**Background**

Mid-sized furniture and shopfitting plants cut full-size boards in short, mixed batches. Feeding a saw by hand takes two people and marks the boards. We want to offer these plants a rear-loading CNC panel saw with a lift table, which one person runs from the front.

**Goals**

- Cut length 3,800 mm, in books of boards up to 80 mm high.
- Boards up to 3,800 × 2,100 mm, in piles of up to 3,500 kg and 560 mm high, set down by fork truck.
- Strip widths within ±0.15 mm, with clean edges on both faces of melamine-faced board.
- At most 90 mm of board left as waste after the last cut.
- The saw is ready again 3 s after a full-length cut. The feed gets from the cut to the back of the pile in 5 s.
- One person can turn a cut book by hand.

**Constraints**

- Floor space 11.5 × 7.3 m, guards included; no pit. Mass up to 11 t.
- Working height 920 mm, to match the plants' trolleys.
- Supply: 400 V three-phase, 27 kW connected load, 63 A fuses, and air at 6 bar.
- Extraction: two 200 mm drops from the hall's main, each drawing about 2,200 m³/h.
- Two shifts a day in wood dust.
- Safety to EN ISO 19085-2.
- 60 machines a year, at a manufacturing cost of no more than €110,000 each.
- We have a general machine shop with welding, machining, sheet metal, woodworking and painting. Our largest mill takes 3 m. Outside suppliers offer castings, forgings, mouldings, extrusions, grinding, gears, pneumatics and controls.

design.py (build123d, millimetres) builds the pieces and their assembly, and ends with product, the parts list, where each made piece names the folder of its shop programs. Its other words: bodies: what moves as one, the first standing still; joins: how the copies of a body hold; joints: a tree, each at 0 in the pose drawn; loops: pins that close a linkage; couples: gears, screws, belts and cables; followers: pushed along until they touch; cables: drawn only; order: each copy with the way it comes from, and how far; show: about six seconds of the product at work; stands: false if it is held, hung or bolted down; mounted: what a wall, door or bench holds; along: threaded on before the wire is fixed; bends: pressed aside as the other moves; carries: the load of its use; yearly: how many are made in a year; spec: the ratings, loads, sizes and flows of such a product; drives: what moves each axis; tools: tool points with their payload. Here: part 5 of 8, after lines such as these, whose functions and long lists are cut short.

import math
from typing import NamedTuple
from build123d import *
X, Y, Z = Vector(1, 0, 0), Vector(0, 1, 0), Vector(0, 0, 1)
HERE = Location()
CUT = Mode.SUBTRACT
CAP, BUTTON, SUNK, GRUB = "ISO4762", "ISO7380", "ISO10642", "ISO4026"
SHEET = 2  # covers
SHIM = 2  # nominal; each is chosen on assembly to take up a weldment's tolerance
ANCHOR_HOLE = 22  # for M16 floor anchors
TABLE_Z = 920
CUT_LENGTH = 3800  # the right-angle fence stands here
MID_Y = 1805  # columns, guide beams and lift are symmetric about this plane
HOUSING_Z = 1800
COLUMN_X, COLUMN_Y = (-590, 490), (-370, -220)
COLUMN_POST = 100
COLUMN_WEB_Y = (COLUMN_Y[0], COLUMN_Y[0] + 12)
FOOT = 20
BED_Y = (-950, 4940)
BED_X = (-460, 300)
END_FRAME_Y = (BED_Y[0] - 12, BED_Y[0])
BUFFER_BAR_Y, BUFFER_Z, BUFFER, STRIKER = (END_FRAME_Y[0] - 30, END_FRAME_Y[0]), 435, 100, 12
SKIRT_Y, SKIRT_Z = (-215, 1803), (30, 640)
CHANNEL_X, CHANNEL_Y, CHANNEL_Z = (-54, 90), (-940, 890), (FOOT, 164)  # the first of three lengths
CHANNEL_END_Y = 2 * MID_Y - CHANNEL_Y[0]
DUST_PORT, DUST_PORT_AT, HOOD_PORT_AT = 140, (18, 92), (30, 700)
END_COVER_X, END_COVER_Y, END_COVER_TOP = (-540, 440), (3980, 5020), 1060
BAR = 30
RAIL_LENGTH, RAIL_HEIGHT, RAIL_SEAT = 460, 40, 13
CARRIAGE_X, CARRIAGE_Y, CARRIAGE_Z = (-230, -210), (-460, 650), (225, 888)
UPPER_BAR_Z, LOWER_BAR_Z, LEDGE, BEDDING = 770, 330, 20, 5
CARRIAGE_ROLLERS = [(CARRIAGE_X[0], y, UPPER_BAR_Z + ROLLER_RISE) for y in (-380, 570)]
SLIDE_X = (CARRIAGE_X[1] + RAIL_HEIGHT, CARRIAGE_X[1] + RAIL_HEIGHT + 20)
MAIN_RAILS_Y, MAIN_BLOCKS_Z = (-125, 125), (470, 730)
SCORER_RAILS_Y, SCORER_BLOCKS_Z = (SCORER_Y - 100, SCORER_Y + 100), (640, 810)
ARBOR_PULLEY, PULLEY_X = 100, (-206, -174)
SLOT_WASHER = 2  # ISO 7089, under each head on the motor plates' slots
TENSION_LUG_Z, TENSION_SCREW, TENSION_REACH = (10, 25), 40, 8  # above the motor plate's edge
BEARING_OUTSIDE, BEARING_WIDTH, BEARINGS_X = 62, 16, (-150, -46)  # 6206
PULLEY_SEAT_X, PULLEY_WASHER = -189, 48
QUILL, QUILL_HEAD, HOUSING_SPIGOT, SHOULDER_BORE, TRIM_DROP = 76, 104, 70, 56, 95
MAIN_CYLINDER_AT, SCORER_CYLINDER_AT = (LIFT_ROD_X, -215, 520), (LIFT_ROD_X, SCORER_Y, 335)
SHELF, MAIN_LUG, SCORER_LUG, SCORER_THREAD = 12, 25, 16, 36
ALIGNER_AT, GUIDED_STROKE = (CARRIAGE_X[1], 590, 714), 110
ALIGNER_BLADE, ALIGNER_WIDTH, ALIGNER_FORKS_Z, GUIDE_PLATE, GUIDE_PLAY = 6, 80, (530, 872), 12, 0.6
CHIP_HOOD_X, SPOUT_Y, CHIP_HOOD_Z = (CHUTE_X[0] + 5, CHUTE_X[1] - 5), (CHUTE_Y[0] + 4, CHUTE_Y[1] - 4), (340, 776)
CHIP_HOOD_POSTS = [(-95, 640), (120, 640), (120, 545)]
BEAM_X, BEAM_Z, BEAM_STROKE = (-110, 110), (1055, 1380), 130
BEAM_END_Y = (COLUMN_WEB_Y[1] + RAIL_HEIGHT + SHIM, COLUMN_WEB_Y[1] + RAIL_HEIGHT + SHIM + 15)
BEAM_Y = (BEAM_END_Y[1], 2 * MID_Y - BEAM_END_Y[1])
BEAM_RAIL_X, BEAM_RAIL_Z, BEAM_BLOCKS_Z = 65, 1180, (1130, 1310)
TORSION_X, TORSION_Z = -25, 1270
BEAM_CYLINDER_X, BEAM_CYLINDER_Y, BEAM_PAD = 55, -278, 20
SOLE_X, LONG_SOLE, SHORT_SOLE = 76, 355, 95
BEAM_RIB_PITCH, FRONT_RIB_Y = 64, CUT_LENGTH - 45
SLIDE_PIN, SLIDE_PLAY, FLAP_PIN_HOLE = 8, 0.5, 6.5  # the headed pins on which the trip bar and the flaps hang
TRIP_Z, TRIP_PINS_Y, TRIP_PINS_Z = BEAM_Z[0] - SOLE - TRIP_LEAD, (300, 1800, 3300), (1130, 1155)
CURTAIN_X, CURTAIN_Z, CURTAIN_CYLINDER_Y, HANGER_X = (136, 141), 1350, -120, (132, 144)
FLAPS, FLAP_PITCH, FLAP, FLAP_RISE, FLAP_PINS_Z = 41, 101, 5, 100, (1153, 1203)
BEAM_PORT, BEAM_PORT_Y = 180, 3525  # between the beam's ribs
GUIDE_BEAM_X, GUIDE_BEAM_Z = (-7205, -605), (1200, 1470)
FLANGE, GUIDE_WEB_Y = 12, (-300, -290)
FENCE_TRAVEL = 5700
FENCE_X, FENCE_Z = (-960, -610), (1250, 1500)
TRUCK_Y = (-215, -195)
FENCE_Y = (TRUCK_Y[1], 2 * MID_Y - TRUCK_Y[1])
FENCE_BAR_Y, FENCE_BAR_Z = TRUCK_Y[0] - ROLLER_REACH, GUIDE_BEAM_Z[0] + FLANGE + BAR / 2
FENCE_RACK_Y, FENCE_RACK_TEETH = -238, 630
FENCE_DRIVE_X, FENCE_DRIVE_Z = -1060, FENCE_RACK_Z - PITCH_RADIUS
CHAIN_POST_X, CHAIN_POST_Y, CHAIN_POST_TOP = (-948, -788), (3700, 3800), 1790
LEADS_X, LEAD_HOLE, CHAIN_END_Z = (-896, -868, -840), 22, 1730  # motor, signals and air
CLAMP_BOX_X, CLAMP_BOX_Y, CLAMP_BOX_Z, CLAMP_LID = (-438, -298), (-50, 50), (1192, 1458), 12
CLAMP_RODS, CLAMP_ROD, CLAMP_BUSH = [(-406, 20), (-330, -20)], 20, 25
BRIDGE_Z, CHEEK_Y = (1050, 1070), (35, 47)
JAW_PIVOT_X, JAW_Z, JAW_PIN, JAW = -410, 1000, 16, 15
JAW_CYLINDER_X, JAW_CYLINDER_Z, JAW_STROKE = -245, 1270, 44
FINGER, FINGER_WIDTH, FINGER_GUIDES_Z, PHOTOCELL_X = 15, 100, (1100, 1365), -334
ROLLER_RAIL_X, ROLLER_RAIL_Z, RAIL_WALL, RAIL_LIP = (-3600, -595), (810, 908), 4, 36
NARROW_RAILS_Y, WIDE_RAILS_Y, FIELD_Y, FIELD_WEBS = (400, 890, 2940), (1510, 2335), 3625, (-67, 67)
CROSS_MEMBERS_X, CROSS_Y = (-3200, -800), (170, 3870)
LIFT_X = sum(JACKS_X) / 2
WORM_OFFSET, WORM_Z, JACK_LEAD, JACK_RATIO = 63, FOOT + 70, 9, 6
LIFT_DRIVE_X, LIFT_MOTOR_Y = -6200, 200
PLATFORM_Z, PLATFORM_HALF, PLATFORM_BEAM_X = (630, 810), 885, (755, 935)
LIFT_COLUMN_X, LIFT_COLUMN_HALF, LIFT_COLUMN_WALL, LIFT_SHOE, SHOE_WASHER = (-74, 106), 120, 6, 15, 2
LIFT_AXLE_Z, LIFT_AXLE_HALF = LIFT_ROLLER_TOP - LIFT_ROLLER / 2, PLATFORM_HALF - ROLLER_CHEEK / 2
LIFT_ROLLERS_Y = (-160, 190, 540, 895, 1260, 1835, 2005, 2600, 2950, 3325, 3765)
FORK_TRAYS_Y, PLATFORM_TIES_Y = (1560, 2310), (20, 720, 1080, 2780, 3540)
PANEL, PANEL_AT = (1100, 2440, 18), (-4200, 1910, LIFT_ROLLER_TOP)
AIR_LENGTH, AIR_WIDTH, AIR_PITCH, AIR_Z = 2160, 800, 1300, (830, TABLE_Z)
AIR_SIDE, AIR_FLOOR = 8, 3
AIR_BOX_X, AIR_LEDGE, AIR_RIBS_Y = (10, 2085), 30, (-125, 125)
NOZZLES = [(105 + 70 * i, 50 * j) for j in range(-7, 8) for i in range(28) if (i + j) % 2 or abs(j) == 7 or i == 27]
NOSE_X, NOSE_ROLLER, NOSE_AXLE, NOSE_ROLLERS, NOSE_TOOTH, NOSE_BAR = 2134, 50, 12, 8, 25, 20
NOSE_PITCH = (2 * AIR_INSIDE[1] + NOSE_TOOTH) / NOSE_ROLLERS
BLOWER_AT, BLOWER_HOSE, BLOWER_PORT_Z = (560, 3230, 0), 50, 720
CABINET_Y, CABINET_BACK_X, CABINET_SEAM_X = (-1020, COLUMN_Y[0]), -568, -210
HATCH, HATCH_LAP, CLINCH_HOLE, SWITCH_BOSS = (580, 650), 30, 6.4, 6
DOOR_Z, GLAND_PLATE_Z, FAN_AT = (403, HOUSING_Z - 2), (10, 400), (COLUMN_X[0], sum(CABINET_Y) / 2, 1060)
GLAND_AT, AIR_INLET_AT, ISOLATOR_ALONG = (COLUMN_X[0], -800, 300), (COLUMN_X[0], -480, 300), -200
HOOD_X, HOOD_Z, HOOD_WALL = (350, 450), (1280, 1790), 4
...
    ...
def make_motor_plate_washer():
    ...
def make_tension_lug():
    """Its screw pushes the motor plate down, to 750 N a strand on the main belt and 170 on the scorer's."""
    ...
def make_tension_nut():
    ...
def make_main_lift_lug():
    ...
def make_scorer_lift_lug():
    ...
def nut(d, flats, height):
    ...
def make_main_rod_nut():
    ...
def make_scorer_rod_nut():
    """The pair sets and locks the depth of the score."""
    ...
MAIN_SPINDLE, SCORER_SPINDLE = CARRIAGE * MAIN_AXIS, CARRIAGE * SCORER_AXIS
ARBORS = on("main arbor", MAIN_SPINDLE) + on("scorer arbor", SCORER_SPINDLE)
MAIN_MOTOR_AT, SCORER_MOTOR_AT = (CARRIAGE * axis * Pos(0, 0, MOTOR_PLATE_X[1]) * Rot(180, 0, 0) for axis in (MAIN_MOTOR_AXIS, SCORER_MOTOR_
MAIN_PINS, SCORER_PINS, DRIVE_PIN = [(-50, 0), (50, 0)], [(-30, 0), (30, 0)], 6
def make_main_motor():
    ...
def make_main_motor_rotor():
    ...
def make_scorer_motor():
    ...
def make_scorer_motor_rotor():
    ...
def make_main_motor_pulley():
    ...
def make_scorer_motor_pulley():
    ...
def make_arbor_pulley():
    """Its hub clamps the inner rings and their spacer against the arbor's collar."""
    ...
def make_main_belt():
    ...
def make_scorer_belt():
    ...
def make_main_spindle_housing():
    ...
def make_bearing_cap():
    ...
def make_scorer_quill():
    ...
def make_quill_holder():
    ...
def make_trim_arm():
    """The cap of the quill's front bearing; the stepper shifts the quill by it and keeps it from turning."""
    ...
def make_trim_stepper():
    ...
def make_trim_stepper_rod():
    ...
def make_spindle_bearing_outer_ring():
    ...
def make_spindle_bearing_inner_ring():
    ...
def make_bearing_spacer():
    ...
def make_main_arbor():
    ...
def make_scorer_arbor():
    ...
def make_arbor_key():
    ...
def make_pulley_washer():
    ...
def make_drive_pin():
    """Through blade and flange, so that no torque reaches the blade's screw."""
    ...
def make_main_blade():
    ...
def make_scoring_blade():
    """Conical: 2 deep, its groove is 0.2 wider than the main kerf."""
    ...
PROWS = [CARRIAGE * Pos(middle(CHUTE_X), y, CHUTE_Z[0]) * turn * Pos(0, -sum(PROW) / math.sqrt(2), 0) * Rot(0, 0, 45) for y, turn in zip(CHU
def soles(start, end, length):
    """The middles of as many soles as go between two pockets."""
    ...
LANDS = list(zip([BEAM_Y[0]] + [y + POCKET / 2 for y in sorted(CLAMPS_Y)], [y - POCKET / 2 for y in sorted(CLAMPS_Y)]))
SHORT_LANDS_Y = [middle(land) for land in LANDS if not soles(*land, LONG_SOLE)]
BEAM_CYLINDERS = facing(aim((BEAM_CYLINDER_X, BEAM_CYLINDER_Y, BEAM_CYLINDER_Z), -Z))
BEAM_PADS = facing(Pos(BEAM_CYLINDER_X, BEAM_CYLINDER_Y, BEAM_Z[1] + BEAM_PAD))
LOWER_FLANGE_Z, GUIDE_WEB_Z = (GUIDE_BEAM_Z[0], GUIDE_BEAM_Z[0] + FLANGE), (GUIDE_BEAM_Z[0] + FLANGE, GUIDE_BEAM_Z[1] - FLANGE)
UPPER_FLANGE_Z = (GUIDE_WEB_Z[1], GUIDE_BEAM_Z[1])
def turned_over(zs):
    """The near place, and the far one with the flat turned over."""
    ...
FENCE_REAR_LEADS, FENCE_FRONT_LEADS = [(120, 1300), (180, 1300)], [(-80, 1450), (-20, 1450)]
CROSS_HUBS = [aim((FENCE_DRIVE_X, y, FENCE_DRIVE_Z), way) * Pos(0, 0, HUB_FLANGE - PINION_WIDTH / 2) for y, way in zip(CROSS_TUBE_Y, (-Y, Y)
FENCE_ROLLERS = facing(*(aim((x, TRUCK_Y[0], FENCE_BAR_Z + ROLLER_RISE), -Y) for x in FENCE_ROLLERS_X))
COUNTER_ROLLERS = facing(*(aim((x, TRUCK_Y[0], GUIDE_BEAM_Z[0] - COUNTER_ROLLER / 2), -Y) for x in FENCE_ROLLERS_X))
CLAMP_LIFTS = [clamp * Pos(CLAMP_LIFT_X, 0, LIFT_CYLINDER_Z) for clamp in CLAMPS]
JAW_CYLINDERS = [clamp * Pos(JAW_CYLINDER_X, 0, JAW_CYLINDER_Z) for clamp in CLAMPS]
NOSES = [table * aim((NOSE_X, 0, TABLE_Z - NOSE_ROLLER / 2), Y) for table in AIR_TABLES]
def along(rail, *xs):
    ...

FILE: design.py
def make_console_arm():
    with BuildPart() as p:
        hollow_section(X, ARM_X, ARM_Y, ARM_Z, 8)
        holes(14, Y, about(ARM_Y[0], 20), [(x, middle(ARM_Z) + z) for x in range(-210, -50, 25) for z in (-15, 15)])  # vents
        holes(LEAD_HOLE, Z, about(ARM_Z[0], 20), [CONSOLE_LEAD])
        tapped(ARM_SCREWS)
        cleared(CONSOLE_SCREWS)
    return p.part


CONSOLE_LEAD = (785, middle(ARM_Y))


def console_wall(xs, inset):
    """A wall across the console, round at its upper front."""
    ys, zs = (CONSOLE_Y[0] + inset, CONSOLE_Y[1]), (CONSOLE_Z[0] + inset, CONSOLE_Z[1] - inset)
    with BuildSketch(across(X, xs[0])) as sketch:
        with Locations((middle(ys), middle(zs))):
            Rectangle(ys[1] - ys[0], zs[1] - zs[0])
        for end, radius in ((-1, CONSOLE_ROUND - inset), (0, 4)):
            fillet(sketch.vertices().group_by(Axis.X)[0].sort_by(Axis.Y)[end], radius)
    extrude(sketch.sketch, xs[1] - xs[0], dir=X)


def panel_button(*head):
    """For a 22.5 hole, with its contact block behind the panel."""
    turned((0, -55), (20, -55), (20, -16), (22, -16), (22, 0), *head)


BUTTON_PLACES = [STOP_AT, *GREEN_BUTTONS, *BLACK_BUTTONS]


def make_console_arm_end():
    with BuildPart() as p:
        plate(X, (ARM_X[1], ARM_X[1] + 3), ARM_Y, ARM_Z, 16)
    return p.part


def make_console_arm_pad():
    with BuildPart() as p:
        plate(Z, (CONSOLE_Z[1], ARM_Z[0]), (650, 920), about(middle(ARM_Y), 86))
        holes(LEAD_HOLE, Z, (CONSOLE_Z[1], ARM_Z[0]), [CONSOLE_LEAD])
        tapped(CONSOLE_SCREWS)
    return p.part


FENCE_GROMMETS = [*(aim((FENCE_X[0], *at), -X) for at in FENCE_REAR_LEADS), *(aim((FENCE_X[1], *at), X) for at in FENCE_FRONT_LEADS),
                  *(aim((x, CHAIN_POST_Y[1], CHAIN_END_Z), Y) for x in LEADS_X), aim((TAPE_HEAD_AT[0], FENCE_Y[1], TAPE_LEAD_Z), -Y)]
WEB_GROMMETS = [*(aim((x, COLUMN_WEB_Y[1], z), Y) for x, z in WEB_LEADS.values()), *(aim((x, JUNCTION_BOX.position.Y, z), -Y) for x, z in JUNCTION_LEADS)]


def make_grommet():
    with BuildPart() as p:
        turned((19.5, -20), (LEAD_HOLE + 0.8, -20), (LEAD_HOLE + 0.8, 0), (26, 0), (26, 2), (19.5, 2))
    return p.part


def make_console_shell():
    with BuildPart() as p:
        (front, back), (low, high), skin = CONSOLE_Y, CONSOLE_Z, about(CONSOLE_Y[0], 10)
        folded(X, (CONSOLE_X[0] + SHEET, CONSOLE_X[1] - SHEET), [(back, high), (front, high), (front, low), (back, low)], SHEET, [CONSOLE_ROUND - SHEET, SHEET])
        plate(Y, skin, about(MONITOR_AT[0], MONITOR[0] - 44), about(MONITOR_AT[2], MONITOR[1] - 44), 3, CUT)
        plate(Y, skin, NICHE_X, NICHE_Z, 6, CUT)
        holes(22.5, Y, skin, [at[::2] for at in BUTTON_PLACES])
        holes(LEAD_HOLE, Z, about(high, 10), [CONSOLE_LEAD])
        cleared(CONSOLE_SCREWS, MONITOR_SCREWS)
    return p.part


def make_console_side():
    with BuildPart() as p:
        console_wall((0, SHEET), 0)
    return p.part


def make_console_divider():
    with BuildPart() as p:
        console_wall((0, SHEET), SHEET)
    return p.part


def make_console_roof_plate():
    """Under the roof, from the side to the divider: the console hangs on the arm by it."""
    zs = (CONSOLE_Z[1] - SHEET - ROOF_PLATE, CONSOLE_Z[1] - SHEET)
    with BuildPart() as p:
        plate(Z, zs, (CONSOLE_X[0] + SHEET, DIVIDER_X), (CONSOLE_Y[0] + CONSOLE_ROUND, CONSOLE_Y[1] - 8))
        holes(LEAD_HOLE + 10, Z, zs, [CONSOLE_LEAD])  # clears the grommet
        cleared(CONSOLE_SCREWS)
    return p.part


def make_shelf_gusset():
    """Backs the console's face where the shelf pulls on it."""
    with BuildPart() as p:
        front, back, low = CONSOLE_Y[0] + SHEET, CONSOLE_Y[1] - 10, CONSOLE_Z[0] + SHEET
        prism(X, (0, SHEET), [(front + 4, low), (back, low), (back, low + 15), (front, DESK_Z[1] + 15), (front, low + 4)])
    return p.part


def make_console_strip():
    with BuildPart() as p:
        block((CONSOLE_X[0] + SHEET, CONSOLE_X[0] + 34), (CONSOLE_Y[1] - 6, CONSOLE_Y[1]), (CONSOLE_Z[0] + 10, CONSOLE_Z[1] - 10))
        tapped(CONSOLE_BACK_SCREWS)
    return p.part


def make_console_back():
    with BuildPart() as p:
        plate(Y, (CONSOLE_Y[1], CONSOLE_Y[1] + SHEET), CONSOLE_X, CONSOLE_Z)
        cleared(CONSOLE_BACK_SCREWS, PC_SCREWS)
    return p.part


def make_keyboard_shelf():
    with BuildPart() as p:
        (left, right), (front, back), (low, high) = DESK_X, DESK_Y, DESK_Z
        folded(Y, (front + 6, back), [(right, low), (right, high), (left, high), (left, low)], SHEET)
        folded(X, (left + 6, right - 6), [(front + 50, high), (front, high), (front, low)], SHEET)
    return p.part


def make_monitor():
    with BuildPart() as p:
        plate(Z, (0, 14), about(0, MONITOR[0]), about(0, MONITOR[1]), 6)
        block(about(0, MONITOR[0] - 48), about(0, MONITOR[1] - 48), (-45, 0))
        block(about(0, MONITOR[0] - 50), about(0, MONITOR[1] - 56), (10, 14), CUT)
        holes(6, Z, (0, 11), MONITOR_HOLES)
    return p.part


def make_monitor_screen():
    with BuildPart() as p:
        block(about(0, MONITOR[0] - 54), about(0, MONITOR[1] - 60), (10, 13))
    return p.part


def make_box_pc():
    with BuildPart() as p:
        plate(Z, (0, 70), (-120, 120), (-90, 90), 6)
        holes(PC_SCREWS.d, Z, (0, 12), PC_HOLES)
    return p.part


def make_emergency_stop():
    with BuildPart() as p:
        panel_button((30, 0), (30, 16), (42, 16), (42, 26), (30, 32), (0, 32))
    return p.part


def make_start_button():
    with BuildPart() as p:
        panel_button((30, 0), (30, 10), (24, 10), (24, 13), (0, 13))
    return p.part


def make_selector_switch():
    with BuildPart() as p:
        panel_button((30, 0), (30, 10), (0, 10))
        block((-13, 13), (-4, 4), (10, 24))
    return p.part


def make_button_nut():
    with BuildPart() as p:
        nut(22, 28, 6)
    return p.part


def make_keyboard():
    with BuildPart() as p:
        plate(Z, (0, 16), (-220, 220), (-80, 80), 6)
        with Locations((0, 0, 18)), GridLocations(22, 26, 19, 5):
            Box(18, 20, 4)
    return p.part


def make_mouse():
    with BuildPart() as p:
        plate(Z, (0, 32), (-30, 30), (-52, 52), 26)
        fillet(p.edges().group_by(Axis.Z)[-1], 18)
    return p.part


# Extraction

def hose(bore, corners, radii):
    with BuildLine() as path:
        FilletPolyline(*corners, radius=radii)
    with BuildSketch(Plane(origin=corners[0], z_dir=Vector(corners[1]) - Vector(corners[0]))) as section:
        Circle(bore / 2 + 4)
        Circle(bore / 2, mode=CUT)
    sweep(section.sketch, path.wire())


def bed_hose(port, side):
    (x, z), (duct_x, y, top) = port, BED_DUCT_AT
    riser = duct_x + side * BRANCH_PITCH / 2
    hose(DUST_PORT, [(x, END_COVER_Y[1] + 12, z), (x, y, z), (riser, y, z), (riser, y, top)], 120)


SLEEVE, SLEEVE_Z = 186, (1425, 1600)


def make_telescope_sleeve():
    """The beam's spigot slides in it, in place of a hose that flexes."""
    with BuildPart() as p:
        tube(SLEEVE, 1.5, Z, SLEEVE_Z)
    return p.part


def make_beam_hose():
    with BuildPart() as p:
        tube(SLEEVE + 8, 4, Z, (SLEEVE_Z[1] - 30, BEAM_DUCT_AT[2]), BEAM_DUCT_AT[:2])
    return p.part


def make_channel_hose():
    with BuildPart() as p:
        bed_hose(DUST_PORT_AT, 1)
    return p.part


def make_cover_hose():
    with BuildPart() as p:
        bed_hose(HOOD_PORT_AT, -1)
    return p.part


def make_duct_reducer():
    with BuildPart() as p:
        outside = [(SLEEVE, -30), (SLEEVE, 0), (240, 0), (DUCT, DUCT_CONE), (DUCT, DUCT_CONE + 40)]
        turned(*outside, *((d - 3, z + 1.5 * (z == 0)) for d, z in reversed(outside)), edge=0)
    return p.part


def make_duct_breeches():
    with BuildPart() as p:
        for wall, mode in ((0, Mode.ADD), (1.5, CUT)):
            with BuildSketch(Plane.XY.offset(wall)):
                Ellipse(175 - wall, 105 - wall)
            with BuildSketch(Plane.XY.offset(DUCT_CONE)):
                Circle(DUCT / 2 + 2 - 3 * wall)
            loft(mode=mode)
        tube(DUCT, 1.5, Z, (DUCT_CONE, SPIRAL_Z - BED_DUCT_AT[2] + 40))
        for x in about(0, BRANCH_PITCH):
            tube(DUST_PORT, 1.5, Z, (-30, 2), (x, 0))
    return p.part


def make_spiral_duct():
    with BuildPart() as p:
        seams = [(DUCT + d, z + dz) for z in range(120, DUCT_LENGTH, 120) for d, dz in ((4, -4), (9, 0), (4, 4))]
        turned((DUCT, 0), (DUCT + 24, 0), (DUCT + 24, 16), (DUCT + 4, 16), *seams, (DUCT + 4, DUCT_LENGTH), (DUCT, DUCT_LENGTH), edge=0)
    return p.part


# Guards: three panels; the rest of the fence round the rear is the site's

ALL_GUARD_POSTS = GUARD_POSTS + [GUARDS[1] * Pos(780, GUARD_POST / 2 + GUARD_TUBE / 2 + 2 * MESH_WIRE, 0)]


def make_guard_post():
    with BuildPart() as p:
        hollow_section(Z, (10, GUARD_Z[1] + 20), about(0, GUARD_POST), about(0, GUARD_POST), 6)
        tapped(GUARD_SCREWS)
    return p.part


def make_guard_post_cap():
    with BuildPart() as p:
        plate(Z, (0, 3), about(0, GUARD_POST), about(0, GUARD_POST), 12)
    return p.part


def make_guard_foot():
    with BuildPart() as p:
        plate(Z, (0, 10), (-70, 70), (-110, 110), 10)
        holes(ANCHOR_HOLE, Z, (0, 10), [(0, -76), (0, 76)])
    return p.part


def make_guard_stile():
    with BuildPart() as p:
        hollow_section(Z, GUARD_Z, (GUARD_POST / 2, GUARD_POST / 2 + GUARD_TUBE), about(0, GUARD_TUBE), 2)
        cleared(GUARD_SCREWS)
        drilled(15, 10, [seat * Pos(0, 0, GUARD_TUBE) for seat in GUARD_SCREWS.seats])  # for the heads
    return p.part


def make_guard_rail():
    with BuildPart() as p:
        hollow_section(X, about(0, GUARD_PITCH - GUARD_POST - 2 * GUARD_TUBE), about(0, GUARD_TUBE), (-20, 20), 2)
    return p.part


def make_guard_mesh():
    with BuildPart() as p:
        uprights, crossers = 45, 38
        rounds(MESH_WIRE, Y, about(0, (crossers - 1) * MESH_PITCH + MESH_WIRE), [((k - (uprights - 1) / 2) * MESH_PITCH, MESH_WIRE / 2) for k in range(uprights)])
        rounds(MESH_WIRE, X, about(0, (uprights - 1) * MESH_PITCH + MESH_WIRE), [((k - (crossers - 1) / 2) * MESH_PITCH, 1.5 * MESH_WIRE + 0.01) for k in range(crossers)])
    return p.part


def make_barrier_post():
    with BuildPart() as p:
        hollow_section(Z, (10, 960), (-60, 60), (0, 40), 5)
        tapped(BARRIER_SCREWS)
        holes(5, Y, (20, 40), [(0, seat.position.Z) for seat in STOP_BOX_SCREWS.places[-2:]])
    return p.part


def make_light_barrier():
    with BuildPart() as p:
        block((-12, 12), (-20, 0), (410, 910))
        for z in (410, 910):
            plate(Y, (-45, 0), (-25, 25), about(z, 80), 6)
        cleared(BARRIER_SCREWS)
    return p.part


def make_stop_box():
    """One at the near end of the cut, and one on each side of the loading way."""
    with BuildPart() as p:
        plate(Z, (0, 3), (-35, 35), (-57, 57), 6)
        plate(Z, (3, 55), (-35, 35), (-35, 35), 6)
        rounds(12, Z, (55, 60), [(22, 22)])  # reset key
        cleared(STOP_BOX_SCREWS)
    return p.part


def make_stop_box_button():
    with BuildPart() as p:
        turned((0, 55), (30, 55), (30, 71), (42, 71), (42, 81), (30, 87), (0, 87))
    return p.part



def make_panel():
    with BuildPart() as p:
        block(about(0, PANEL[0]), about(0, PANEL[1]), (0, PANEL[2]))
    return p.part


def make_book_of_strips():
    with BuildPart() as p:
        block((0, 520), (-1450, 0), (0, 72))
    return p.part


def make_cut_strips():
    with BuildPart() as p:
        block((0, 1400), (-210, 0), (0, 90))
    return p.part


# Screws

def make_screw(kind, d, length):
    """The head bears on z = 0 and the shank points down."""
    with BuildPart() as p:
        if kind == CAP:
            head, top, key = {5: 8.5, 6: 10, 8: 13, 10: 16, 12: 18, 16: 24}[d], d, {5: 4, 6: 5, 8: 6, 10: 8, 12: 10, 16: 14}[d]
            outline = [(d, 0), (head, 0), (head, 0.9 * d), (head - 0.2 * d, top)]
        elif kind == BUTTON:
            head, top, key = {4: 7.6, 5: 9.5, 6: 10.5, 8: 14}[d], 0.55 * d, {4: 2.5, 5: 3, 6: 4, 8: 5}[d]
            outline = [(d, 0), (head, 0), (0.92 * head, 0.4 * top), (0.48 * head, top)]
        elif kind == GRUB:
            top, key, outline = 0, d / 2, [(d, 0)]
        else:
            top, key = 0, {6: 4, 8: 5, 10: 6}[d]
            outline = [(d, -0.62 * d), (2.24 * d, 0)]
        turned((0, -length), (0.8 * d, -length), (d, 0.1 * d - length), *outline, (0, top), edge=0)
        with BuildSketch(Plane.XY.offset(top)):
            RegularPolygon(key / 2, 6, major_radius=False)
        extrude(amount=-(0.55 if kind == CAP else 0.35) * d, mode=CUT)
    return p.part


# Where the copies stand, and the body that each moves with

PLACES = {
    # Bed and columns
    "Column post": on("frame", *both_ends(COLUMN_Y)),
    "Column rear post": on("frame", *both_ends(COLUMN_Y)),
    "Column pad": on("frame", *both_ends(COLUMN_Y)),
    "Column foot": on("frame", *both_ends(COLUMN_Y)),
    "Column plug": on("frame", *(end * Pos(x, 0, 0) for x in (COLUMN_X[1] - COLUMN_X[0] - COLUMN_POST, 0) for end in both_ends(COLUMN_Y))),
    "Column web": on("frame", *both_ends(COLUMN_WEB_Y)),
    "Column head": on("frame", HERE),
    "Far column head": on("frame", HERE),
    "Head cleat": on("frame", HERE, Pos(2 * BEAM_CYLINDER_X, 2 * MID_Y, 0) * HALF_TURN),
    "Head plug": on("frame", Pos(BEAM_CYLINDER_X, BEAM_CYLINDER_Y, HOUSING_Z)),
    "Jack screw lug": on("frame", HERE, Pos(0, 2 * MID_Y, sum(s.position.Z for s in JACK_SCREWS.seats)) * Rot(180, 0, 0)),
    "Front bed beam": on("frame", HERE),
    "Rear bed beam": on("frame", HERE),
    "Lower bed beam": on("frame", HERE),
    "Bed sill": on("frame", HERE),
    "Guide ledge": on("frame", HERE, Pos(0, 0, LOWER_BAR_Z - UPPER_BAR_Z + BAR + 2 * BEDDING + LEDGE)),
    "Bar bedding": on("frame", *CARRIAGE_BARS),
    "Bed trough": on("frame", HERE),
    "Bed end frame": on("frame", HERE, Pos(0, sum(BED_Y) - sum(END_FRAME_Y), 0)),
    "Blower spigot": on("frame", aim((BED_X[1], BLOWER_AT[1], BLOWER_PORT_Z), X)),
    "Front table plate": on("frame", HERE),
    "Rear table plate": on("frame", HERE),
    "Front table top": on("frame", *TOP_HALVES),
    "Rear table top": on("frame", HERE),
    "Far rear table top": on("frame", HERE),
    "Carriage guide bar": on("frame", *CARRIAGE_BARS),
    "Carriage rack": on("frame", CARRIAGE_RACK),
    "Buffer bar": on("frame", HERE, Pos(0, sum(BED_Y) - sum(BUFFER_BAR_Y), 0)),
    "Switch lug": on("frame", *CARRIAGE_SWITCHES),
    "Carriage buffer": on("frame", *CARRIAGE_STOPS),
    "Limit switch": on("frame", *CARRIAGE_SWITCHES) + on("fence", FENCE_SWITCH) + on("frame", *LIFT_SWITCHES),

    "Sensor nut": on("frame", *behind(-SWITCH_LUG_Z[0], CARRIAGE_SWITCHES), *behind(SHEET + SWITCH_BOSS, HATCH_SWITCHES), *behind(LIFT_COLUMN_HALF - LIFT_SWITCH_SEATS[0].position.Y, LIFT_SWITCHES)) + on("fence", *behind(TRUCK_Y[1] - FENCE_SWITCH.position.Y, [FENCE_SWITCH]), *behind(GUIDE_PLATE, PHOTOCELLS)),
    "Dust channel": on("frame", HERE, Pos(sum(CHANNEL_X), 2 * MID_Y, 0) * HALF_TURN),
    "Dust channel middle": on("frame", Pos(0, CHANNEL_Y[1] - CHANNEL_Y[0], 0)),
    "Dust channel inlet": on("frame", Pos(0, CHANNEL_Y[0], 0)),
    "Dust channel end": on("frame", Pos(0, CHANNEL_END_Y, 0)),
    "Front channel lip": on("frame", HERE),
    "Rear channel lip": on("frame", HERE),
    "Dust spigot": on("frame", aim((DUST_PORT_AT[0], CHANNEL_END_Y + SHEET, DUST_PORT_AT[1]), Y)),
    "Front skirt": on("frame", *both_ends(SKIRT_Y)),
    "Rear skirt": on("frame", *both_ends(SKIRT_Y)),
    "End cover": on("frame", HERE),
    "End cover frame": on("frame", HERE),
    "End cover panel": on("frame", HERE),
    "End cover spigot": on("frame", aim((HOOD_PORT_AT[0], END_COVER_Y[1] + SHEET, HOOD_PORT_AT[1]), Y)),
    # Parts that several axes share
    "Pinion": PINIONS,
    "Locking assembly": PINIONS + on("fence shaft", *CROSS_HUBS),
    "Servo gearmotor": on("carriage", CARRIAGE_GEARBOX) + on("fence", FENCE_GEARBOX),
    "Servo gearmotor output": on("carriage shaft", CARRIAGE_GEARBOX) + on("fence shaft", FENCE_GEARBOX),
    "Concave roller": on("carriage", *(CARRIAGE * aim(at, -X) for at in CARRIAGE_ROLLERS)) + on("fence", *FENCE_ROLLERS[2:]),
    "Eccentric roller": on("carriage", *ECCENTRICS),
    "Eccentric nut": on("carriage", *behind(CARRIAGE_X[1] - CARRIAGE_X[0], ECCENTRICS)),
    "Bearing unit": on("pressure beam", *BEAM_BEARINGS) + on("fence", *FENCE_BEARINGS) + on("frame", *JACK_BEARINGS, LIFT_BEARING),
    "Bearing unit ring": BEARING_RINGS,
    "Profile rail": on("carriage", *(CARRIAGE * rail for rail in SLIDE_RAILS)) + on("frame", *facing(BEAM_RAIL)),
    "Rail block": on("main slide", *(CARRIAGE * aim((CARRIAGE_X[1], y, z), X, Z) for y in MAIN_RAILS_Y for z in MAIN_BLOCKS_Z)) + on("scorer slide", *(CARRIAGE * aim((CARRIAGE_X[1], y, z), X, Z) for y in SCORER_RAILS_Y for z in SCORER_BLOCKS_Z)) + on("pressure beam", *facing(*(BEAM_RAIL * Pos(z - BEAM_RAIL_Z, 0, 0) for z in BEAM_BLOCKS_Z))),
    "Guided cylinder": on("carriage", CARRIAGE * Pos(ALIGNER_AT)) + on("fence", *PUSHER_CYLINDERS) + on("frame", *FRONT_ALIGNERS, *CURTAIN_CYLINDERS),
    "Guided cylinder yoke": on("side aligner", CARRIAGE * Pos(ALIGNER_AT)) + each("pusher {}", PUSHER_CYLINDERS) + each("front aligner {}", FRONT_ALIGNERS) + on("curtain", *CURTAIN_CYLINDERS),
    # Saw carriage
    "Carriage plate": on("carriage", CARRIAGE),
    "Buffer striker": on("carriage", *(CARRIAGE * Pos(0, y, 0) for y in (CARRIAGE_Y[0], CARRIAGE_Y[1] - STRIKER))),
    "Tow arm": on("carriage", CARRIAGE),
    "Main cylinder shelf": on("carriage", CARRIAGE),
    "Scorer cylinder shelf": on("carriage", CARRIAGE),
    "Carriage pinion shaft": on("carriage shaft", CARRIAGE_PINION),
    "Main lift cylinder": on("carriage", CARRIAGE * Pos(MAIN_CYLINDER_AT)),
    "Main lift rod": on("main slide", CARRIAGE * Pos(MAIN_CYLINDER_AT)),
    "Scorer lift cylinder": on("carriage", CARRIAGE * Pos(SCORER_CYLINDER_AT)),
    "Scorer lift rod": on("scorer slide", CARRIAGE * Pos(SCORER_CYLINDER_AT)),
    "Main slide": on("main slide", CARRIAGE),
    "Scorer slide": on("scorer slide", CARRIAGE),
    "Main motor plate": on("main slide", CARRIAGE),
    "Scorer motor plate": on("scorer slide", CARRIAGE),
    "Motor plate washer": [(body, screw * Pos(0, 0, -SLOT_WASHER)) for body, screws in zip(SAW_SLIDES, (MAIN_PLATE_SCREWS, SCORER_PLATE_SCREWS)) for screw in screws.places],
    "Tension lug": [(body, CARRIAGE * Pos(at.position - TENSIONERS[0].position)) for body, at in zip(SAW_SLIDES, TENSIONERS)],
    "Tension nut": [(body, CARRIAGE * at * aim((0, 0, TENSION_LUG_Z[1]), Z, Y)) for body, at in zip(SAW_SLIDES, TENSIONERS)],
    "Main lift lug": on("main slide", CARRIAGE),
    "Scorer lift lug": on("scorer slide", CARRIAGE),
    "Main rod nut": on("main slide", CARRIAGE * Pos(*MAIN_CYLINDER_AT[:2], MAIN_LUG_Z + MAIN_LUG)),
    "Scorer rod nut": on("scorer slide", *(CARRIAGE * Pos(*SCORER_CYLINDER_AT[:2], SCORER_LUG_Z + z) for z in (-6, SCORER_LUG))),
    "Main motor": on("main slide", MAIN_MOTOR_AT),
    "Main motor rotor": on("main rotor", MAIN_MOTOR_AT),
    "Scorer motor": on("scorer slide", SCORER_MOTOR_AT),
    "Scorer motor rotor": on("scorer rotor", SCORER_MOTOR_AT),
    "Main motor pulley": on("main rotor", CARRIAGE * MAIN_MOTOR_AXIS),
    "Scorer motor pulley": on("scorer rotor", CARRIAGE * SCORER_MOTOR_AXIS),
    "Arbor pulley": ARBORS,
    "Main belt": on("main slide", MAIN_SPINDLE),
    "Scorer belt": on("scorer slide", SCORER_SPINDLE),
    "Main spindle housing": on("main slide", MAIN_SPINDLE),
    "Bearing cap": on("main slide", MAIN_SPINDLE),
    "Scorer quill": on("scorer quill", SCORER_SPINDLE),
    "Quill holder": on("scorer slide", SCORER_SPINDLE),
    "Trim arm": on("scorer quill", SCORER_SPINDLE),
    "Trim stepper": on("scorer slide", SCORER_SPINDLE * Pos(-TRIM_DROP, 0, SLIDE_X[1])),
    "Trim stepper rod": on("scorer quill", SCORER_SPINDLE * Pos(-TRIM_DROP, 0, SLIDE_X[1])),
    "Spindle bearing outer ring": [(body, at * Pos(0, 0, z)) for body, at in (("main slide", MAIN_SPINDLE), ("scorer quill", SCORER_SPINDLE)) for z in BEARINGS_X],
    "Spindle bearing inner ring": [(body, at * Pos(0, 0, z)) for body, at in ARBORS for z in BEARINGS_X],
    "Bearing spacer": ARBORS,
    "Main arbor": ARBORS[:1],
    "Scorer arbor": ARBORS[1:],
    "Arbor key": ARBORS,
    "Pulley washer": ARBORS + [(body, CARRIAGE * axis * Pos(0, 0, PULLEY_X[0] - PULLEY_SEAT_X)) for body, axis in (("main rotor", MAIN_MOTOR_AXIS), ("scorer rotor", SCORER_MOTOR_AXIS))],
    "Drive pin": [(body, at * Pos(x, y, -12)) for (body, at), pins in zip(ARBORS, (MAIN_PINS, SCORER_PINS)) for x, y in pins],
    "Main blade": ARBORS[:1],
    "Scoring blade": ARBORS[1:],
    "Main blade flange": ARBORS[:1],
    "Scorer flange": ARBORS[1:],
    "Blade cover": on("carriage", CARRIAGE),
    "Chip hood side": on("main slide", *(CARRIAGE * Pos(x, 0, 0) for x in (CHIP_HOOD_X[0], CHIP_HOOD_X[1] - SHEET))),
    "Chip hood floor": on("main slide", CARRIAGE),
    "Chip hood wall": on("main slide", CARRIAGE),
    "Chip hood post": on("main slide", *(CARRIAGE * Pos(0, y - CHIP_HOOD_POSTS[0][0], z - CHIP_HOOD_POSTS[0][1]) for y, z in CHIP_HOOD_POSTS)),
    "Chip chute": on("carriage", CARRIAGE),
    "Chute prow": on("carriage", *PROWS),
    "Chute nut": on("carriage", *behind(2 * SHEET, CHUTE_SCREWS.places)),
    "Side aligner": on("side aligner", CARRIAGE),
    "Aligner lug": on("side aligner", CARRIAGE),
    "Aligner fork": on("carriage", *(CARRIAGE * Pos(0, 0, z) for z in ALIGNER_FORKS_Z)),
    "Valve terminal": on("carriage", CARRIAGE * CARRIAGE_VALVES) + on("fence", FENCE_VALVES) + on("frame", CURTAIN_VALVES, TABLE_VALVES),
    # Pressure beam
    "Beam rear wall": on("pressure beam", HERE),
    "Beam front wall": on("pressure beam", Pos(0, 2 * MID_Y, 0) * HALF_TURN),
    "Beam top plate": on("pressure beam", HERE),
    "Beam rib": on("pressure beam", *(Pos(0, y, 0) for land in SHORT_LANDS_Y for y in about(land, BEAM_RIB_PITCH)), Pos(0, FRONT_RIB_Y, 0) * HALF_TURN),
    "Beam end plate": on("pressure beam", *both_ends(BEAM_END_Y)),
    "Block shim": on("pressure beam", *facing(*(BEAM_RAIL * Pos(z - BEAM_RAIL_Z, 0, RAIL_HEIGHT) for z in BEAM_BLOCKS_Z))),
    "Beam pad": on("pressure beam", *BEAM_PADS),
    "Beam spigot": on("pressure beam", Pos(0, BEAM_PORT_Y, BEAM_Z[1])),
    "Torsion shaft": on("torsion shaft", aim((TORSION_X, MID_Y, TORSION_Z), Y)),
    "Beam rack": on("frame", *facing(BEAM_RACK)),
    "Long sole": on("pressure beam", *(Pos(SOLE_X, y, BEAM_Z[0]) for y in soles(*BEAM_Y, LONG_SOLE)), *(Pos(-SOLE_X, y, BEAM_Z[0]) for land in LANDS for y in soles(*land, LONG_SOLE))),
    "Short sole": on("pressure beam", *(Pos(-SOLE_X, y, BEAM_Z[0]) for y in SHORT_LANDS_Y)),
    "Trip bar": on("trip bar", HERE),
    "Trip bar pin": on("pressure beam", *(aim((BEAM_X[1], y, z), X) for y in TRIP_PINS_Y for z in TRIP_PINS_Z)),
    "Trip strip": on("trip bar", HERE),
    "Curtain hanger": on("frame", HERE, Pos(sum(HANGER_X), 2 * MID_Y, 0) * HALF_TURN),
    "Curtain rail": on("curtain", HERE),
    "Curtain flap": each("flap {}", [Pos(CURTAIN_X[1] + SLIDE_PLAY / 2, y, 0) for y in FLAPS_Y]),
    "Flap pin": on("curtain", *(aim((CURTAIN_X[1], y, z), X) for y in FLAPS_Y for z in FLAP_PINS_Z)),
    "Column guard": on("frame", HERE),
    "Beam valve": on("frame", BEAM_VALVE),
    "Beam cylinder": on("frame", *BEAM_CYLINDERS),
    "Beam cylinder rod": on("pressure beam", *BEAM_CYLINDERS),
    "Floating coupling": on("pressure beam", *BEAM_PADS),
    # Guide beams
    "Front lower flange": on("frame", *turned_over(LOWER_FLANGE_Z)),
    "Rear lower flange": on("frame", *turned_over(LOWER_FLANGE_Z)),
    "Near upper flange": on("frame", *GUIDE_HALVES),
    "Far upper flange": on("frame", *GUIDE_HALVES),
    "Front guide web": on("frame", *both_ends(GUIDE_WEB_Y)),
    "Rear guide web": on("frame", *both_ends(GUIDE_WEB_Y)),
    "Guide beam end plate": on("frame", HERE, Pos(GUIDE_BEAM_X[1] + COLUMN_X[0], 2 * MID_Y, 0) * HALF_TURN),
    "Fence guide bar": on("frame", *(end * half for end in both_ends(about(FENCE_BAR_Y, BAR)) for half in GUIDE_HALVES)),
    "Fence rack": on("frame", *facing(FENCE_RACK)),
    "Rack shim": on("frame", *facing(*(Pos(x, FENCE_RACK_Y, UPPER_FLANGE_Z[0] - SHIM) for x in FENCE_RACK_SCREWS_X))),
    "Fence limit cam": on("frame", *(Pos(FENCE_SWITCH.position.X + x, GUIDE_WEB_Y[1], FENCE_SWITCH.position.Z) * Rot(0, turn, 0) for x, turn in ((0, 0), (-FENCE_TRAVEL, 180)))),
    "Fence end stop": on("frame", *END_STOPS),
    "Fence buffer": on("fence", *FENCE_BUFFERS),
    "Fence buffer lug": on("fence", *FENCE_BUFFERS),
    "Fence buffer nut": on("fence", *FENCE_BUFFERS),
    "Magnetic tape": on("frame", Pos(TAPE_HEAD_AT[0] - FENCE_TRAVEL / 2, 2 * MID_Y - GUIDE_WEB_Y[1], TAPE_HEAD_AT[2])),
    "Chain trough": on("frame", *TROUGHS),
    "Guide post": on("frame", *POSTS),
    "Post head": on("frame", *POSTS),
    "Foot plate": on("frame", *POSTS, *TABLE_LEGS),
    "Plinth": on("frame", *POSTS, *TABLE_LEGS),
    "Plinth end": on("frame", *(at * turn for at in POSTS + TABLE_LEGS for turn in (HERE, HALF_TURN))),
    # Program fence
    "Fence beam": on("fence", HERE),
    "Clamp carrier": on("fence", HERE),
    "Drive truck": on("fence", HERE),
    "Far truck": on("fence", HERE),
    "Fence cross shaft": on("fence shaft", aim((FENCE_DRIVE_X, 0, FENCE_DRIVE_Z), Y)),
    "Cross shaft hub": on("fence shaft", *CROSS_HUBS),
    "Fence pinion shaft": on("fence shaft", *FENCE_PINIONS),
    "Floating roller": on("fence", *FENCE_ROLLERS[:2]),
    "Counter roller": on("fence", *COUNTER_ROLLERS),
    "Counter roller nut": on("fence", *behind(TRUCK_Y[1] - TRUCK_Y[0], COUNTER_ROLLERS)),
    "Tape head": on("fence", aim(TAPE_HEAD_AT, Y)),
    "Chain post": on("fence", HERE),
    "Chain arm": on("fence", HERE),
    "Slotted duct": on("fence", HERE),
    # Clamps and pushers
    "Clamp back plate": on("fence", *CLAMPS),
    "Clamp guide box": on("fence", *CLAMPS),
    "Clamp guide plate": on("fence", *(clamp * Pos(0, 0, z) for clamp in CLAMPS for z in (CLAMP_BOX_Z[0] - CLAMP_LID, CLAMP_BOX_Z[1]))),
    "Clamp bush": on("fence", *(clamp * Pos(x, y, z) for clamp in CLAMPS for z in (CLAMP_BOX_Z[0] - CLAMP_LID, CLAMP_BOX_Z[1]) for x, y in CLAMP_RODS)),
    "Clamp guide rod": each("clamp {}", CLAMPS, *(Pos(x - CLAMP_RODS[0][0], y - CLAMP_RODS[0][1], 0) for x, y in CLAMP_RODS)),
    "Clamp bridge": each("clamp {}", CLAMPS),
    "Clamp cheek": each("clamp {}", CLAMPS, HERE, Pos(0, -sum(CHEEK_Y), 0)),
    "Jaw cylinder seat": each("clamp {}", CLAMPS, Pos(JAW_CYLINDER_X, 0, JAW_CYLINDER_Z)),
    "Jaw lever": each("jaw {}", CLAMPS),
    "Jaw shoe": each("jaw {}", CLAMPS),
    "Jaw pad": each("jaw {}", CLAMPS),
    "Jaw hub": each("jaw {}", CLAMPS, aim((JAW_PIVOT_X, 0, JAW_Z), Y)),
    "Jaw pivot": each("clamp {}", CLAMPS),
    "Clamp lift cylinder": on("fence", *CLAMP_LIFTS),
    "Clamp lift rod": each("clamp {}", CLAMP_LIFTS),
    "Jaw cylinder": each("clamp {}", JAW_CYLINDERS),
    "Jaw piston": each("piston {}", JAW_CYLINDERS),
    "Clevis": each("piston {}", CLAMPS, Pos(JAW_CYLINDER_X, 0, JAW_Z)),
    "Clevis pin": each("piston {}", CLAMPS, aim((JAW_CYLINDER_X, 0, JAW_Z), Y)),
    "Clevis clip": each("piston {}", CLAMPS, aim((JAW_CYLINDER_X, -17.5, JAW_Z), Y, Z)),
    "Pusher housing": on("fence", *PUSHERS),
    "Pusher mast": on("fence", *PUSHERS),
    "Pusher finger": each("pusher {}", PUSHERS),
    "Finger lug": each("pusher {}", PUSHERS),
    "Finger guide": on("fence", *(pusher * Pos(0, 0, z) for pusher in PUSHERS for z in FINGER_GUIDES_Z)),
    # Rear table
    "Narrow roller rail": on("frame", *(Pos(0, y - NARROW_RAILS_Y[0], 0) for y in NARROW_RAILS_Y)),
    "Wide roller rail": on("frame", *(Pos(0, y - WIDE_RAILS_Y[0], 0) for y in WIDE_RAILS_Y)),
    "Roller field": on("frame", HERE),
    "Roller field web": on("frame", *(Pos(0, FIELD_Y + y, 0) for y in FIELD_WEBS)),
    "Rail wheel": on("frame", *RAIL_WHEELS),
    "Wheel nut": on("frame", *behind(RAIL_WALL, RAIL_WHEELS)),
    "Cross member": on("frame", *(Pos(x - CROSS_MEMBERS_X[0], 0, 0) for x in CROSS_MEMBERS_X)),
    "Table leg": on("frame", *TABLE_LEGS),
    "Stop wall": on("frame", HERE),
    "Rail end bar": on("frame", HERE),
    "Front aligner": each("front aligner {}", FRONT_ALIGNERS),
    "Photocell": on("fence", *PHOTOCELLS),
    # Lift table
    "Lift sill": on("frame", *turned_over((0, FOOT))),
    "Lift drive plate": on("frame", HERE),
    "Lift bearing lug": on("frame", LIFT_BEARING),
    "Lift column": on("frame", *LIFT_COLUMNS),
    "Lift column foot": on("frame", *LIFT_COLUMNS),
    "Lift column cap": on("frame", *JACK_BEARINGS),
    "Screw jack": on("frame", *JACKS),
    "Jack screw": each("lift screw {}", JACKS),
    "Jack worm": [(f"line shaft {k // 2 + 1}", worm) for k, worm in enumerate(JACK_WORMS)],
    "Jack nut": on("lift table", *JACKS),
    "Jack nut seat": on("lift table", *JACKS),
    "Bevel box": on("frame", BEVEL_BOXES[0]),
    "Bevel output": on("line shaft 1", BEVEL_OUTPUTS[0]),
    "Bevel input": on("lift cross shaft", BEVEL_INPUTS[0]),
    "Reversing box": on("frame", BEVEL_BOXES[1]),
    "Reversing output": on("line shaft 2", BEVEL_OUTPUTS[1]),
    "Reversing input": on("lift cross shaft", BEVEL_INPUTS[1]),
    "Shaft coupling": on("lift cross shaft", *SHAFT_COUPLINGS),
    "Lift gearmotor": on("frame", LIFT_MOTOR),
    "Lift gearmotor output": on("lift cross shaft", LIFT_OUTPUT),
    "Lift cross shaft": on("lift cross shaft", aim((LIFT_DRIVE_X, MID_Y, WORM_Z), Y)),
    "Lift line shaft": each("line shaft {}", [Pos(0, box.position.Y, WORM_Z) for box in BEVEL_BOXES]),
    "Long shaft guard": on("frame", *LONG_GUARDS),
    "Short shaft guard": on("frame", *SHORT_GUARDS),
    "Lift arm": on("lift table", *LIFT_COLUMNS),
    "Lift end rail": on("lift table", HERE),
    "Nut plate": on("lift table", *LIFT_COLUMNS),
    "Lift shoe": on("lift table", *LIFT_COLUMNS),
    "Shoe washer": on("lift table", *(screw * Pos(0, 0, -SHOE_WASHER) for screw in LIFT_SHOE_SCREWS.places)),
    "Platform beam": on("lift table", *(Pos(x, 0, 0) for x in about(LIFT_X, sum(PLATFORM_BEAM_X)))),
    "Platform tie": on("lift table", *(Pos(LIFT_X, y, 0) for y in PLATFORM_TIES_Y)),
    "Roller cheek": on("lift table", *(Pos(LIFT_X + x, 0, 0) for x in (-PLATFORM_HALF, PLATFORM_HALF))),
    "Fork tray": on("lift table", *(Pos(LIFT_X, y, PLATFORM_Z[1]) for y in FORK_TRAYS_Y)),
    "Lift roller": on("lift table", *(aim((LIFT_X, y, LIFT_AXLE_Z), X) for y in LIFT_ROLLERS_Y)),
    # Air tables and right-angle fence
    "Air table side": on("frame", *(table * Pos(0, y, 0) for table in AIR_TABLES for y in (AIR_SIDE - AIR_WIDTH, 0)))[:-1],
    "Air table fence side": on("frame", AIR_TABLES[-1]),
    "Air table root": on("frame", *AIR_TABLES),
    "Air table nose": on("frame", *AIR_TABLES),
    "Air table floor": on("frame", *AIR_TABLES),
    "Air table ledge": on("frame", *(table * turn for table in AIR_TABLES for turn in (Pos(sum(AIR_BOX_X), 0, 0) * HALF_TURN, HERE))),
    "Air table end ledge": on("frame", *AIR_TABLES),
    "Air table rib": on("frame", *(table * Pos(0, y, 0) for table in AIR_TABLES for y in AIR_RIBS_Y)),
    "Air table saddle": on("frame", *AIR_TABLES),
    "Air table leg": on("frame", *AIR_TABLES),
    "Air table foot": on("frame", *AIR_TABLES),
    "Air table top": on("frame", *AIR_TABLES),
    "Air nozzle": on("frame", *(table * Pos(x, y, TABLE_Z) for table in AIR_TABLES for x, y in NOZZLES)),
    "Nose axle": on("frame", *AIR_TABLES),
    "Nose roller": on("frame", *(nose * Pos(0, 0, NOSE_PITCH * (k + 0.5 - NOSE_ROLLERS / 2)) for nose in NOSES for k in range(NOSE_ROLLERS))),
    "Nose tooth": on("frame", *(nose * Pos(0, 0, NOSE_PITCH * (k - NOSE_ROLLERS / 2)) for nose in NOSES for k in range(1, NOSE_ROLLERS))),
    "Right-angle fence": on("frame", HERE),
    "Fence shim": on("frame", *(seat * Pos(0, 0, -wall - SHIM) for screws, wall in ((SIDE_FENCE_SCREWS, 12), (FENCE_TAIL_SCREWS, 10)) for seat in screws.places)),
    "Fence cap": on("frame", HERE),
    "Rear side fence": on("frame", HERE),
    "Blower": on("frame", Pos(BLOWER_AT)),
    # Cabinet and switchgear
    "Cabinet front": on("frame", HERE),
    "Cabinet rear": on("frame", HERE),
    "Clinch nut": on("frame", *behind(2 * SHEET, HATCH_SCREWS.places), *behind(CABINET_BACK_X + SHEET - COLUMN_X[0], GLAND_PLATE_SCREWS.places)),
    "Cabinet roof": on("frame", HERE),
    "Cabinet plug": on("frame", *CABINET_PLUGS),
    "Gear plate": on("frame", HERE),
    "Cable seal": on("frame", HERE),
    "Cabinet door": on("door", HERE),
    "Door seal": on("door", HERE),
    "Hinge pin": on("frame", *DOOR_HINGES),
    "Hinge socket": on("door", *DOOR_HINGES),
    "Door lock": on("door", *DOOR_LOCKS),
    "Door lock cam": each("lock {}", DOOR_LOCKS),
    "Gland plate": on("frame", HERE),
    "Door batten": on("door", HERE, Pos(0, BATTENS_Y[1] - BATTENS_Y[0], 0)),
    "Gland plate batten": on("frame", HERE, Pos(0, BATTENS_Y[1] - BATTENS_Y[0], 0)),
    "Filter fan": on("door", aim(FAN_AT, -X)),
    "Earth lug": list(zip(EARTH_BODIES, EARTH_POINTS)),
    "Blade hatch": on("frame", *HATCHES),
    "Switch boss": on("frame", *HATCH_SWITCHES),
    "Hatch switch": on("frame", *HATCH_SWITCHES),
    "DIN rail": on("frame", *DIN_RAILS),
    "Isolator": along(2, ISOLATOR_ALONG),
    "Isolator handle": on("door", DOOR_HANDLE),
    "Circuit breaker": along(2, *range(-135, 166, 50)),
    "Injection brake": along(2, 220),
    "Contactor": along(1, *range(-230, 71, 50)),
    "Safety relay": along(1, 130),
    "Power supply": along(1, 205),
    "PLC": along(0, 150),
    "Terminal strip": along(0, -105),
    "Servo drive": on("frame", *SERVO_DRIVES),
    "Air service unit": on("frame", AIR_SERVICE),
    "Junction box": on("frame", JUNCTION_BOX),
    "Cable gland": on("frame", aim(GLAND_AT, -X)),
    "Gland nut": on("frame", aim(Vector(GLAND_AT) + X * SHEET, X)),
    # Hood and console
    "Hood": on("frame", HERE),
    "Hood end": on("frame", *both_ends((COLUMN_Y[1], COLUMN_Y[1] + 5))),
    "Hood window": on("frame", HERE),
    "Rating plate": on("frame", Pos(HOOD_X[1], 1880, 1675)),
    "Console arm": on("frame", HERE),
    "Console arm end": on("frame", HERE),
    "Console arm pad": on("frame", HERE),
    "Grommet": on("fence", *FENCE_GROMMETS) + on("frame", aim(AIR_INLET_AT, -X), aim((*CONSOLE_LEAD, CONSOLE_Z[1] - SHEET), -Z), *WEB_GROMMETS),
    "Console shell": on("frame", HERE),
    "Console side": on("frame", Pos(CONSOLE_X[0], 0, 0), Pos(CONSOLE_X[1] - SHEET, 0, 0)),
    "Console divider": on("frame", Pos(DIVIDER_X, 0, 0)),
    "Console roof plate": on("frame", HERE),
    "Shelf gusset": on("frame", Pos(DESK_X[0], 0, 0), Pos(DESK_X[0] + 200, 0, 0)),

    "Console strip": on("frame", HERE, Pos(CONSOLE_X[1] - CONSOLE_X[0] - 36, 0, 0)),
    "Console back": on("frame", HERE),
    "Keyboard shelf": on("frame", HERE),
    "Monitor": on("frame", aim(MONITOR_AT, -Y)),
    "Monitor screen": on("frame", aim(MONITOR_AT, -Y)),
    "Box PC": on("frame", aim(PC_AT, -Y)),
    "Emergency stop": on("frame", aim(STOP_AT, -Y)),
    "Start button": on("frame", *(aim(at, -Y) for at in GREEN_BUTTONS)),
    "Selector switch": on("frame", *(aim(at, -Y) for at in BLACK_BUTTONS)),
    "Button nut": on("frame", *(aim(Vector(at) + Y * SHEET, Y) for at in BUTTON_PLACES)) + on("door", *DOOR_LOCKS, *behind(SHEET, [DOOR_HANDLE])),
    "Keyboard": on("frame", Pos(960, 3600, DESK_Z[1])),
    "Mouse": on("frame", Pos(1240, 3570, DESK_Z[1])),
    # Extraction
    "Telescope sleeve": on("frame", Pos(0, BEAM_PORT_Y, 0)),
    "Beam hose": on("frame", HERE),
    "Channel hose": on("frame", HERE),
    "Cover hose": on("frame", HERE),
    "Duct reducer": on("frame", Pos(BEAM_DUCT_AT)),
    "Duct breeches": on("frame", Pos(BED_DUCT_AT)),
    "Spiral duct": on("frame", *(Pos(*at[:2], SPIRAL_Z) for at in (BEAM_DUCT_AT, BED_DUCT_AT))),
    # Guards
    "Guard post": on("frame", *ALL_GUARD_POSTS),
    "Guard post cap": on("frame", *(post * Pos(0, 0, GUARD_Z[1] + 20) for post in ALL_GUARD_POSTS)),
    "Guard foot": on("frame", *ALL_GUARD_POSTS, *(post * Pos(0, 20, 0) for post in BARRIERS)),
    "Guard stile": on("frame", *GUARD_POSTS),
    "Guard rail": on("frame", *(guard * Pos(GUARD_PITCH / 2, 0, z) for guard in GUARDS for z in (GUARD_Z[0] + 20, GUARD_Z[1] - 20))),
    "Guard mesh": on("frame", *(guard * aim((GUARD_PITCH / 2, GUARD_TUBE / 2, middle(GUARD_Z)), Y) for guard in GUARDS)),
    "Barrier post": on("frame", *BARRIERS),
    "Light barrier": on("frame", *BARRIERS),
    "Stop box": on("frame", *STOP_BOXES),
    "Stop box button": on("frame", *STOP_BOXES),
    # The work
    "Panel": on("panel", Pos(PANEL_AT)),
    "Book of strips": on("frame", Pos(165, CUT_LENGTH, TABLE_Z)),
    "Cut strips": on("frame", Pos(900, CUT_LENGTH, TABLE_Z)),
    **SCREW_PLACES,
}
COPIES = {f"{name}-{k + 1}": copy for name, places in PLACES.items() for k, copy in enumerate(places)}
BODIES = {"frame": []}
for copy_name, (body_name, _) in COPIES.items():
    BODIES.setdefault(body_name, []).append(copy_name)


def placed(name, shape):
    return [place * shape for _, place in PLACES[name]]


if __name__ == "__main__":
    assembly = Compound(children=[
        *placed("Column post", make_column_post()),  # Column post
        *placed("Column rear post", make_column_rear_post()),  # Column rear post
        *placed("Column pad", make_column_pad()),  # Column pad
        *placed("Column foot", make_column_foot()),  # Column foot
        *placed("Column plug", make_column_plug()),  # Column plug
        *placed("Column web", make_column_web()),  # Column web
        *placed("Column head", make_column_head()),  # Column head
        *placed("Far column head", make_far_column_head()),  # Far column head
        *placed("Head cleat", make_head_cleat()),  # Head cleat
        *placed("Head plug", make_head_plug()),  # Head plug
        *placed("Jack screw lug", make_jack_screw_lug()),  # Jack screw lug
        *placed("Front bed beam", make_front_bed_beam()),  # Front bed beam
        *placed("Rear bed beam", make_rear_bed_beam()),  # Rear bed beam
        *placed("Lower bed beam", make_lower_bed_beam()),  # Lower bed beam
        *placed("Bed sill", make_bed_sill()),  # Bed sill
        *placed("Guide ledge", make_guide_ledge()),  # Guide ledge
        *placed("Bar bedding", make_bar_bedding()),  # Bar bedding
        *placed("Bed trough", make_bed_trough()),  # Bed trough
        *placed("Bed end frame", make_bed_end_frame()),  # Bed end frame
        *placed("Blower spigot", make_blower_spigot()),  # Blower spigot
        *placed("Front table plate", make_front_table_plate()),  # Front table plate
        *placed("Rear table plate", make_rear_table_plate()),  # Rear table plate
        *placed("Front table top", make_front_table_top()),  # Front table top
        *placed("Rear table top", make_rear_table_top()),  # Rear table top
        *placed("Far rear table top", make_far_rear_table_top()),  # Far rear table top
        *placed("Carriage guide bar", make_carriage_guide_bar()),  # Carriage guide bar
        *placed("Carriage rack", make_carriage_rack()),  # Carriage rack
        *placed("Buffer bar", make_buffer_bar()),  # Buffer bar
        *placed("Switch lug", make_switch_lug()),  # Switch lug
        *placed("Carriage buffer", make_carriage_buffer()),  # Carriage buffer
        *placed("Limit switch", make_limit_switch()),  # Limit switch
        *placed("Sensor nut", make_sensor_nut()),  # Sensor nut
        *placed("Dust channel", make_dust_channel()),  # Dust channel
        *placed("Dust channel middle", make_dust_channel_middle()),  # Dust channel middle
        *placed("Dust channel inlet", make_dust_channel_inlet()),  # Dust channel inlet
        *placed("Dust channel end", make_dust_channel_end()),  # Dust channel end
        *placed("Front channel lip", make_front_channel_lip()),  # Front channel lip
        *placed("Rear channel lip", make_rear_channel_lip()),  # Rear channel lip
        *placed("Dust spigot", make_dust_spigot()),  # Dust spigot
        *placed("Front skirt", make_front_skirt()),  # Front skirt
        *placed("Rear skirt", make_rear_skirt()),  # Rear skirt
        *placed("End cover", make_end_cover()),  # End cover
        *placed("End cover frame", make_end_cover_frame()),  # End cover frame
        *placed("End cover panel", make_end_cover_panel()),  # End cover panel
        *placed("End cover spigot", make_end_cover_spigot()),  # End cover spigot
        *placed("Pinion", make_pinion()),  # Pinion
        *placed("Locking assembly", make_locking_assembly()),  # Locking assembly
        *placed("Servo gearmotor", make_servo_gearmotor()),  # Servo gearmotor
        *placed("Servo gearmotor output", make_servo_gearmotor_output()),  # Servo gearmotor output
        *placed("Concave roller", make_concave_roller()),  # Concave roller
        *placed("Eccentric roller", make_eccentric_roller()),  # Eccentric roller
        *placed("Eccentric nut", make_eccentric_nut()),  # Eccentric nut
        *placed("Bearing unit", make_bearing_unit()),  # Bearing unit
        *placed("Bearing unit ring", make_bearing_unit_ring()),  # Bearing unit ring
        *placed("Profile rail", make_profile_rail()),  # Profile rail
        *placed("Rail block", make_rail_block()),  # Rail block
        *placed("Guided cylinder", make_guided_cylinder()),  # Guided cylinder
        *placed("Guided cylinder yoke", make_guided_cylinder_yoke()),  # Guided cylinder yoke
        *placed("Carriage plate", make_carriage_plate()),  # Carriage plate
        *placed("Buffer striker", make_buffer_striker()),  # Buffer striker
        *placed("Tow arm", make_tow_arm()),  # Tow arm
        *placed("Main cylinder shelf", make_main_cylinder_shelf()),  # Main cylinder shelf
        *placed("Scorer cylinder shelf", make_scorer_cylinder_shelf()),  # Scorer cylinder shelf
        *placed("Carriage pinion shaft", make_carriage_pinion_shaft()),  # Carriage pinion shaft
        *placed("Main lift cylinder", make_main_lift_cylinder()),  # Main lift cylinder
        *placed("Main lift rod", make_main_lift_rod()),  # Main lift rod
        *placed("Scorer lift cylinder", make_scorer_lift_cylinder()),  # Scorer lift cylinder
        *placed("Scorer lift rod", make_scorer_lift_rod()),  # Scorer lift rod
        *placed("Main slide", make_main_slide()),  # Main slide
        *placed("Scorer slide", make_scorer_slide()),  # Scorer slide
        *placed("Main motor plate", make_main_motor_plate()),  # Main motor plate
        *placed("Scorer motor plate", make_scorer_motor_plate()),  # Scorer motor plate
        *placed("Motor plate washer", make_motor_plate_washer()),  # Motor plate washer
        *placed("Tension lug", make_tension_lug()),  # Tension lug
        *placed("Tension nut", make_tension_nut()),  # Tension nut
        *placed("Main lift lug", make_main_lift_lug()),  # Main lift lug
        *placed("Scorer lift lug", make_scorer_lift_lug()),  # Scorer lift lug
        *placed("Main rod nut", make_main_rod_nut()),  # Main rod nut
        *placed("Scorer rod nut", make_scorer_rod_nut()),  # Scorer rod nut
        *placed("Main motor", make_main_motor()),  # Main motor
        *placed("Main motor rotor", make_main_motor_rotor()),  # Main motor rotor
        *placed("Scorer motor", make_scorer_motor()),  # Scorer motor
        *placed("Scorer motor rotor", make_scorer_motor_rotor()),  # Scorer motor rotor
        *placed("Main motor pulley", make_main_motor_pulley()),  # Main motor pulley
        *placed("Scorer motor pulley", make_scorer_motor_pulley()),  # Scorer motor pulley
        *placed("Arbor pulley", make_arbor_pulley()),  # Arbor pulley
        *placed("Main belt", make_main_belt()),  # Main belt
        *placed("Scorer belt", make_scorer_belt()),  # Scorer belt
        *placed("Main spindle housing", make_main_spindle_housing()),  # Main spindle housing
        *placed("Bearing cap", make_bearing_cap()),  # Bearing cap
        *placed("Scorer quill", make_scorer_quill()),  # Scorer quill
        *placed("Quill holder", make_quill_holder()),  # Quill holder
        *placed("Trim arm", make_trim_arm()),  # Trim arm
        *placed("Trim stepper", make_trim_stepper()),  # Trim stepper
        *placed("Trim stepper rod", make_trim_stepper_rod()),  # Trim stepper rod
        *placed("Spindle bearing outer ring", make_spindle_bearing_outer_ring()),  # Spindle bearing outer ring
        *placed("Spindle bearing inner ring", make_spindle_bearing_inner_ring()),  # Spindle bearing inner ring
        *placed("Bearing spacer", make_bearing_spacer()),  # Bearing spacer
        *placed("Main arbor", make_main_arbor()),  # Main arbor
        *placed("Scorer arbor", make_scorer_arbor()),  # Scorer arbor
        *placed("Arbor key", make_arbor_key()),  # Arbor key
        *placed("Pulley washer", make_pulley_washer()),  # Pulley washer
        *placed("Drive pin", make_drive_pin()),  # Drive pin
        *placed("Main blade", make_main_blade()),  # Main blade
        *placed("Scoring blade", make_scoring_blade()),  # Scoring blade
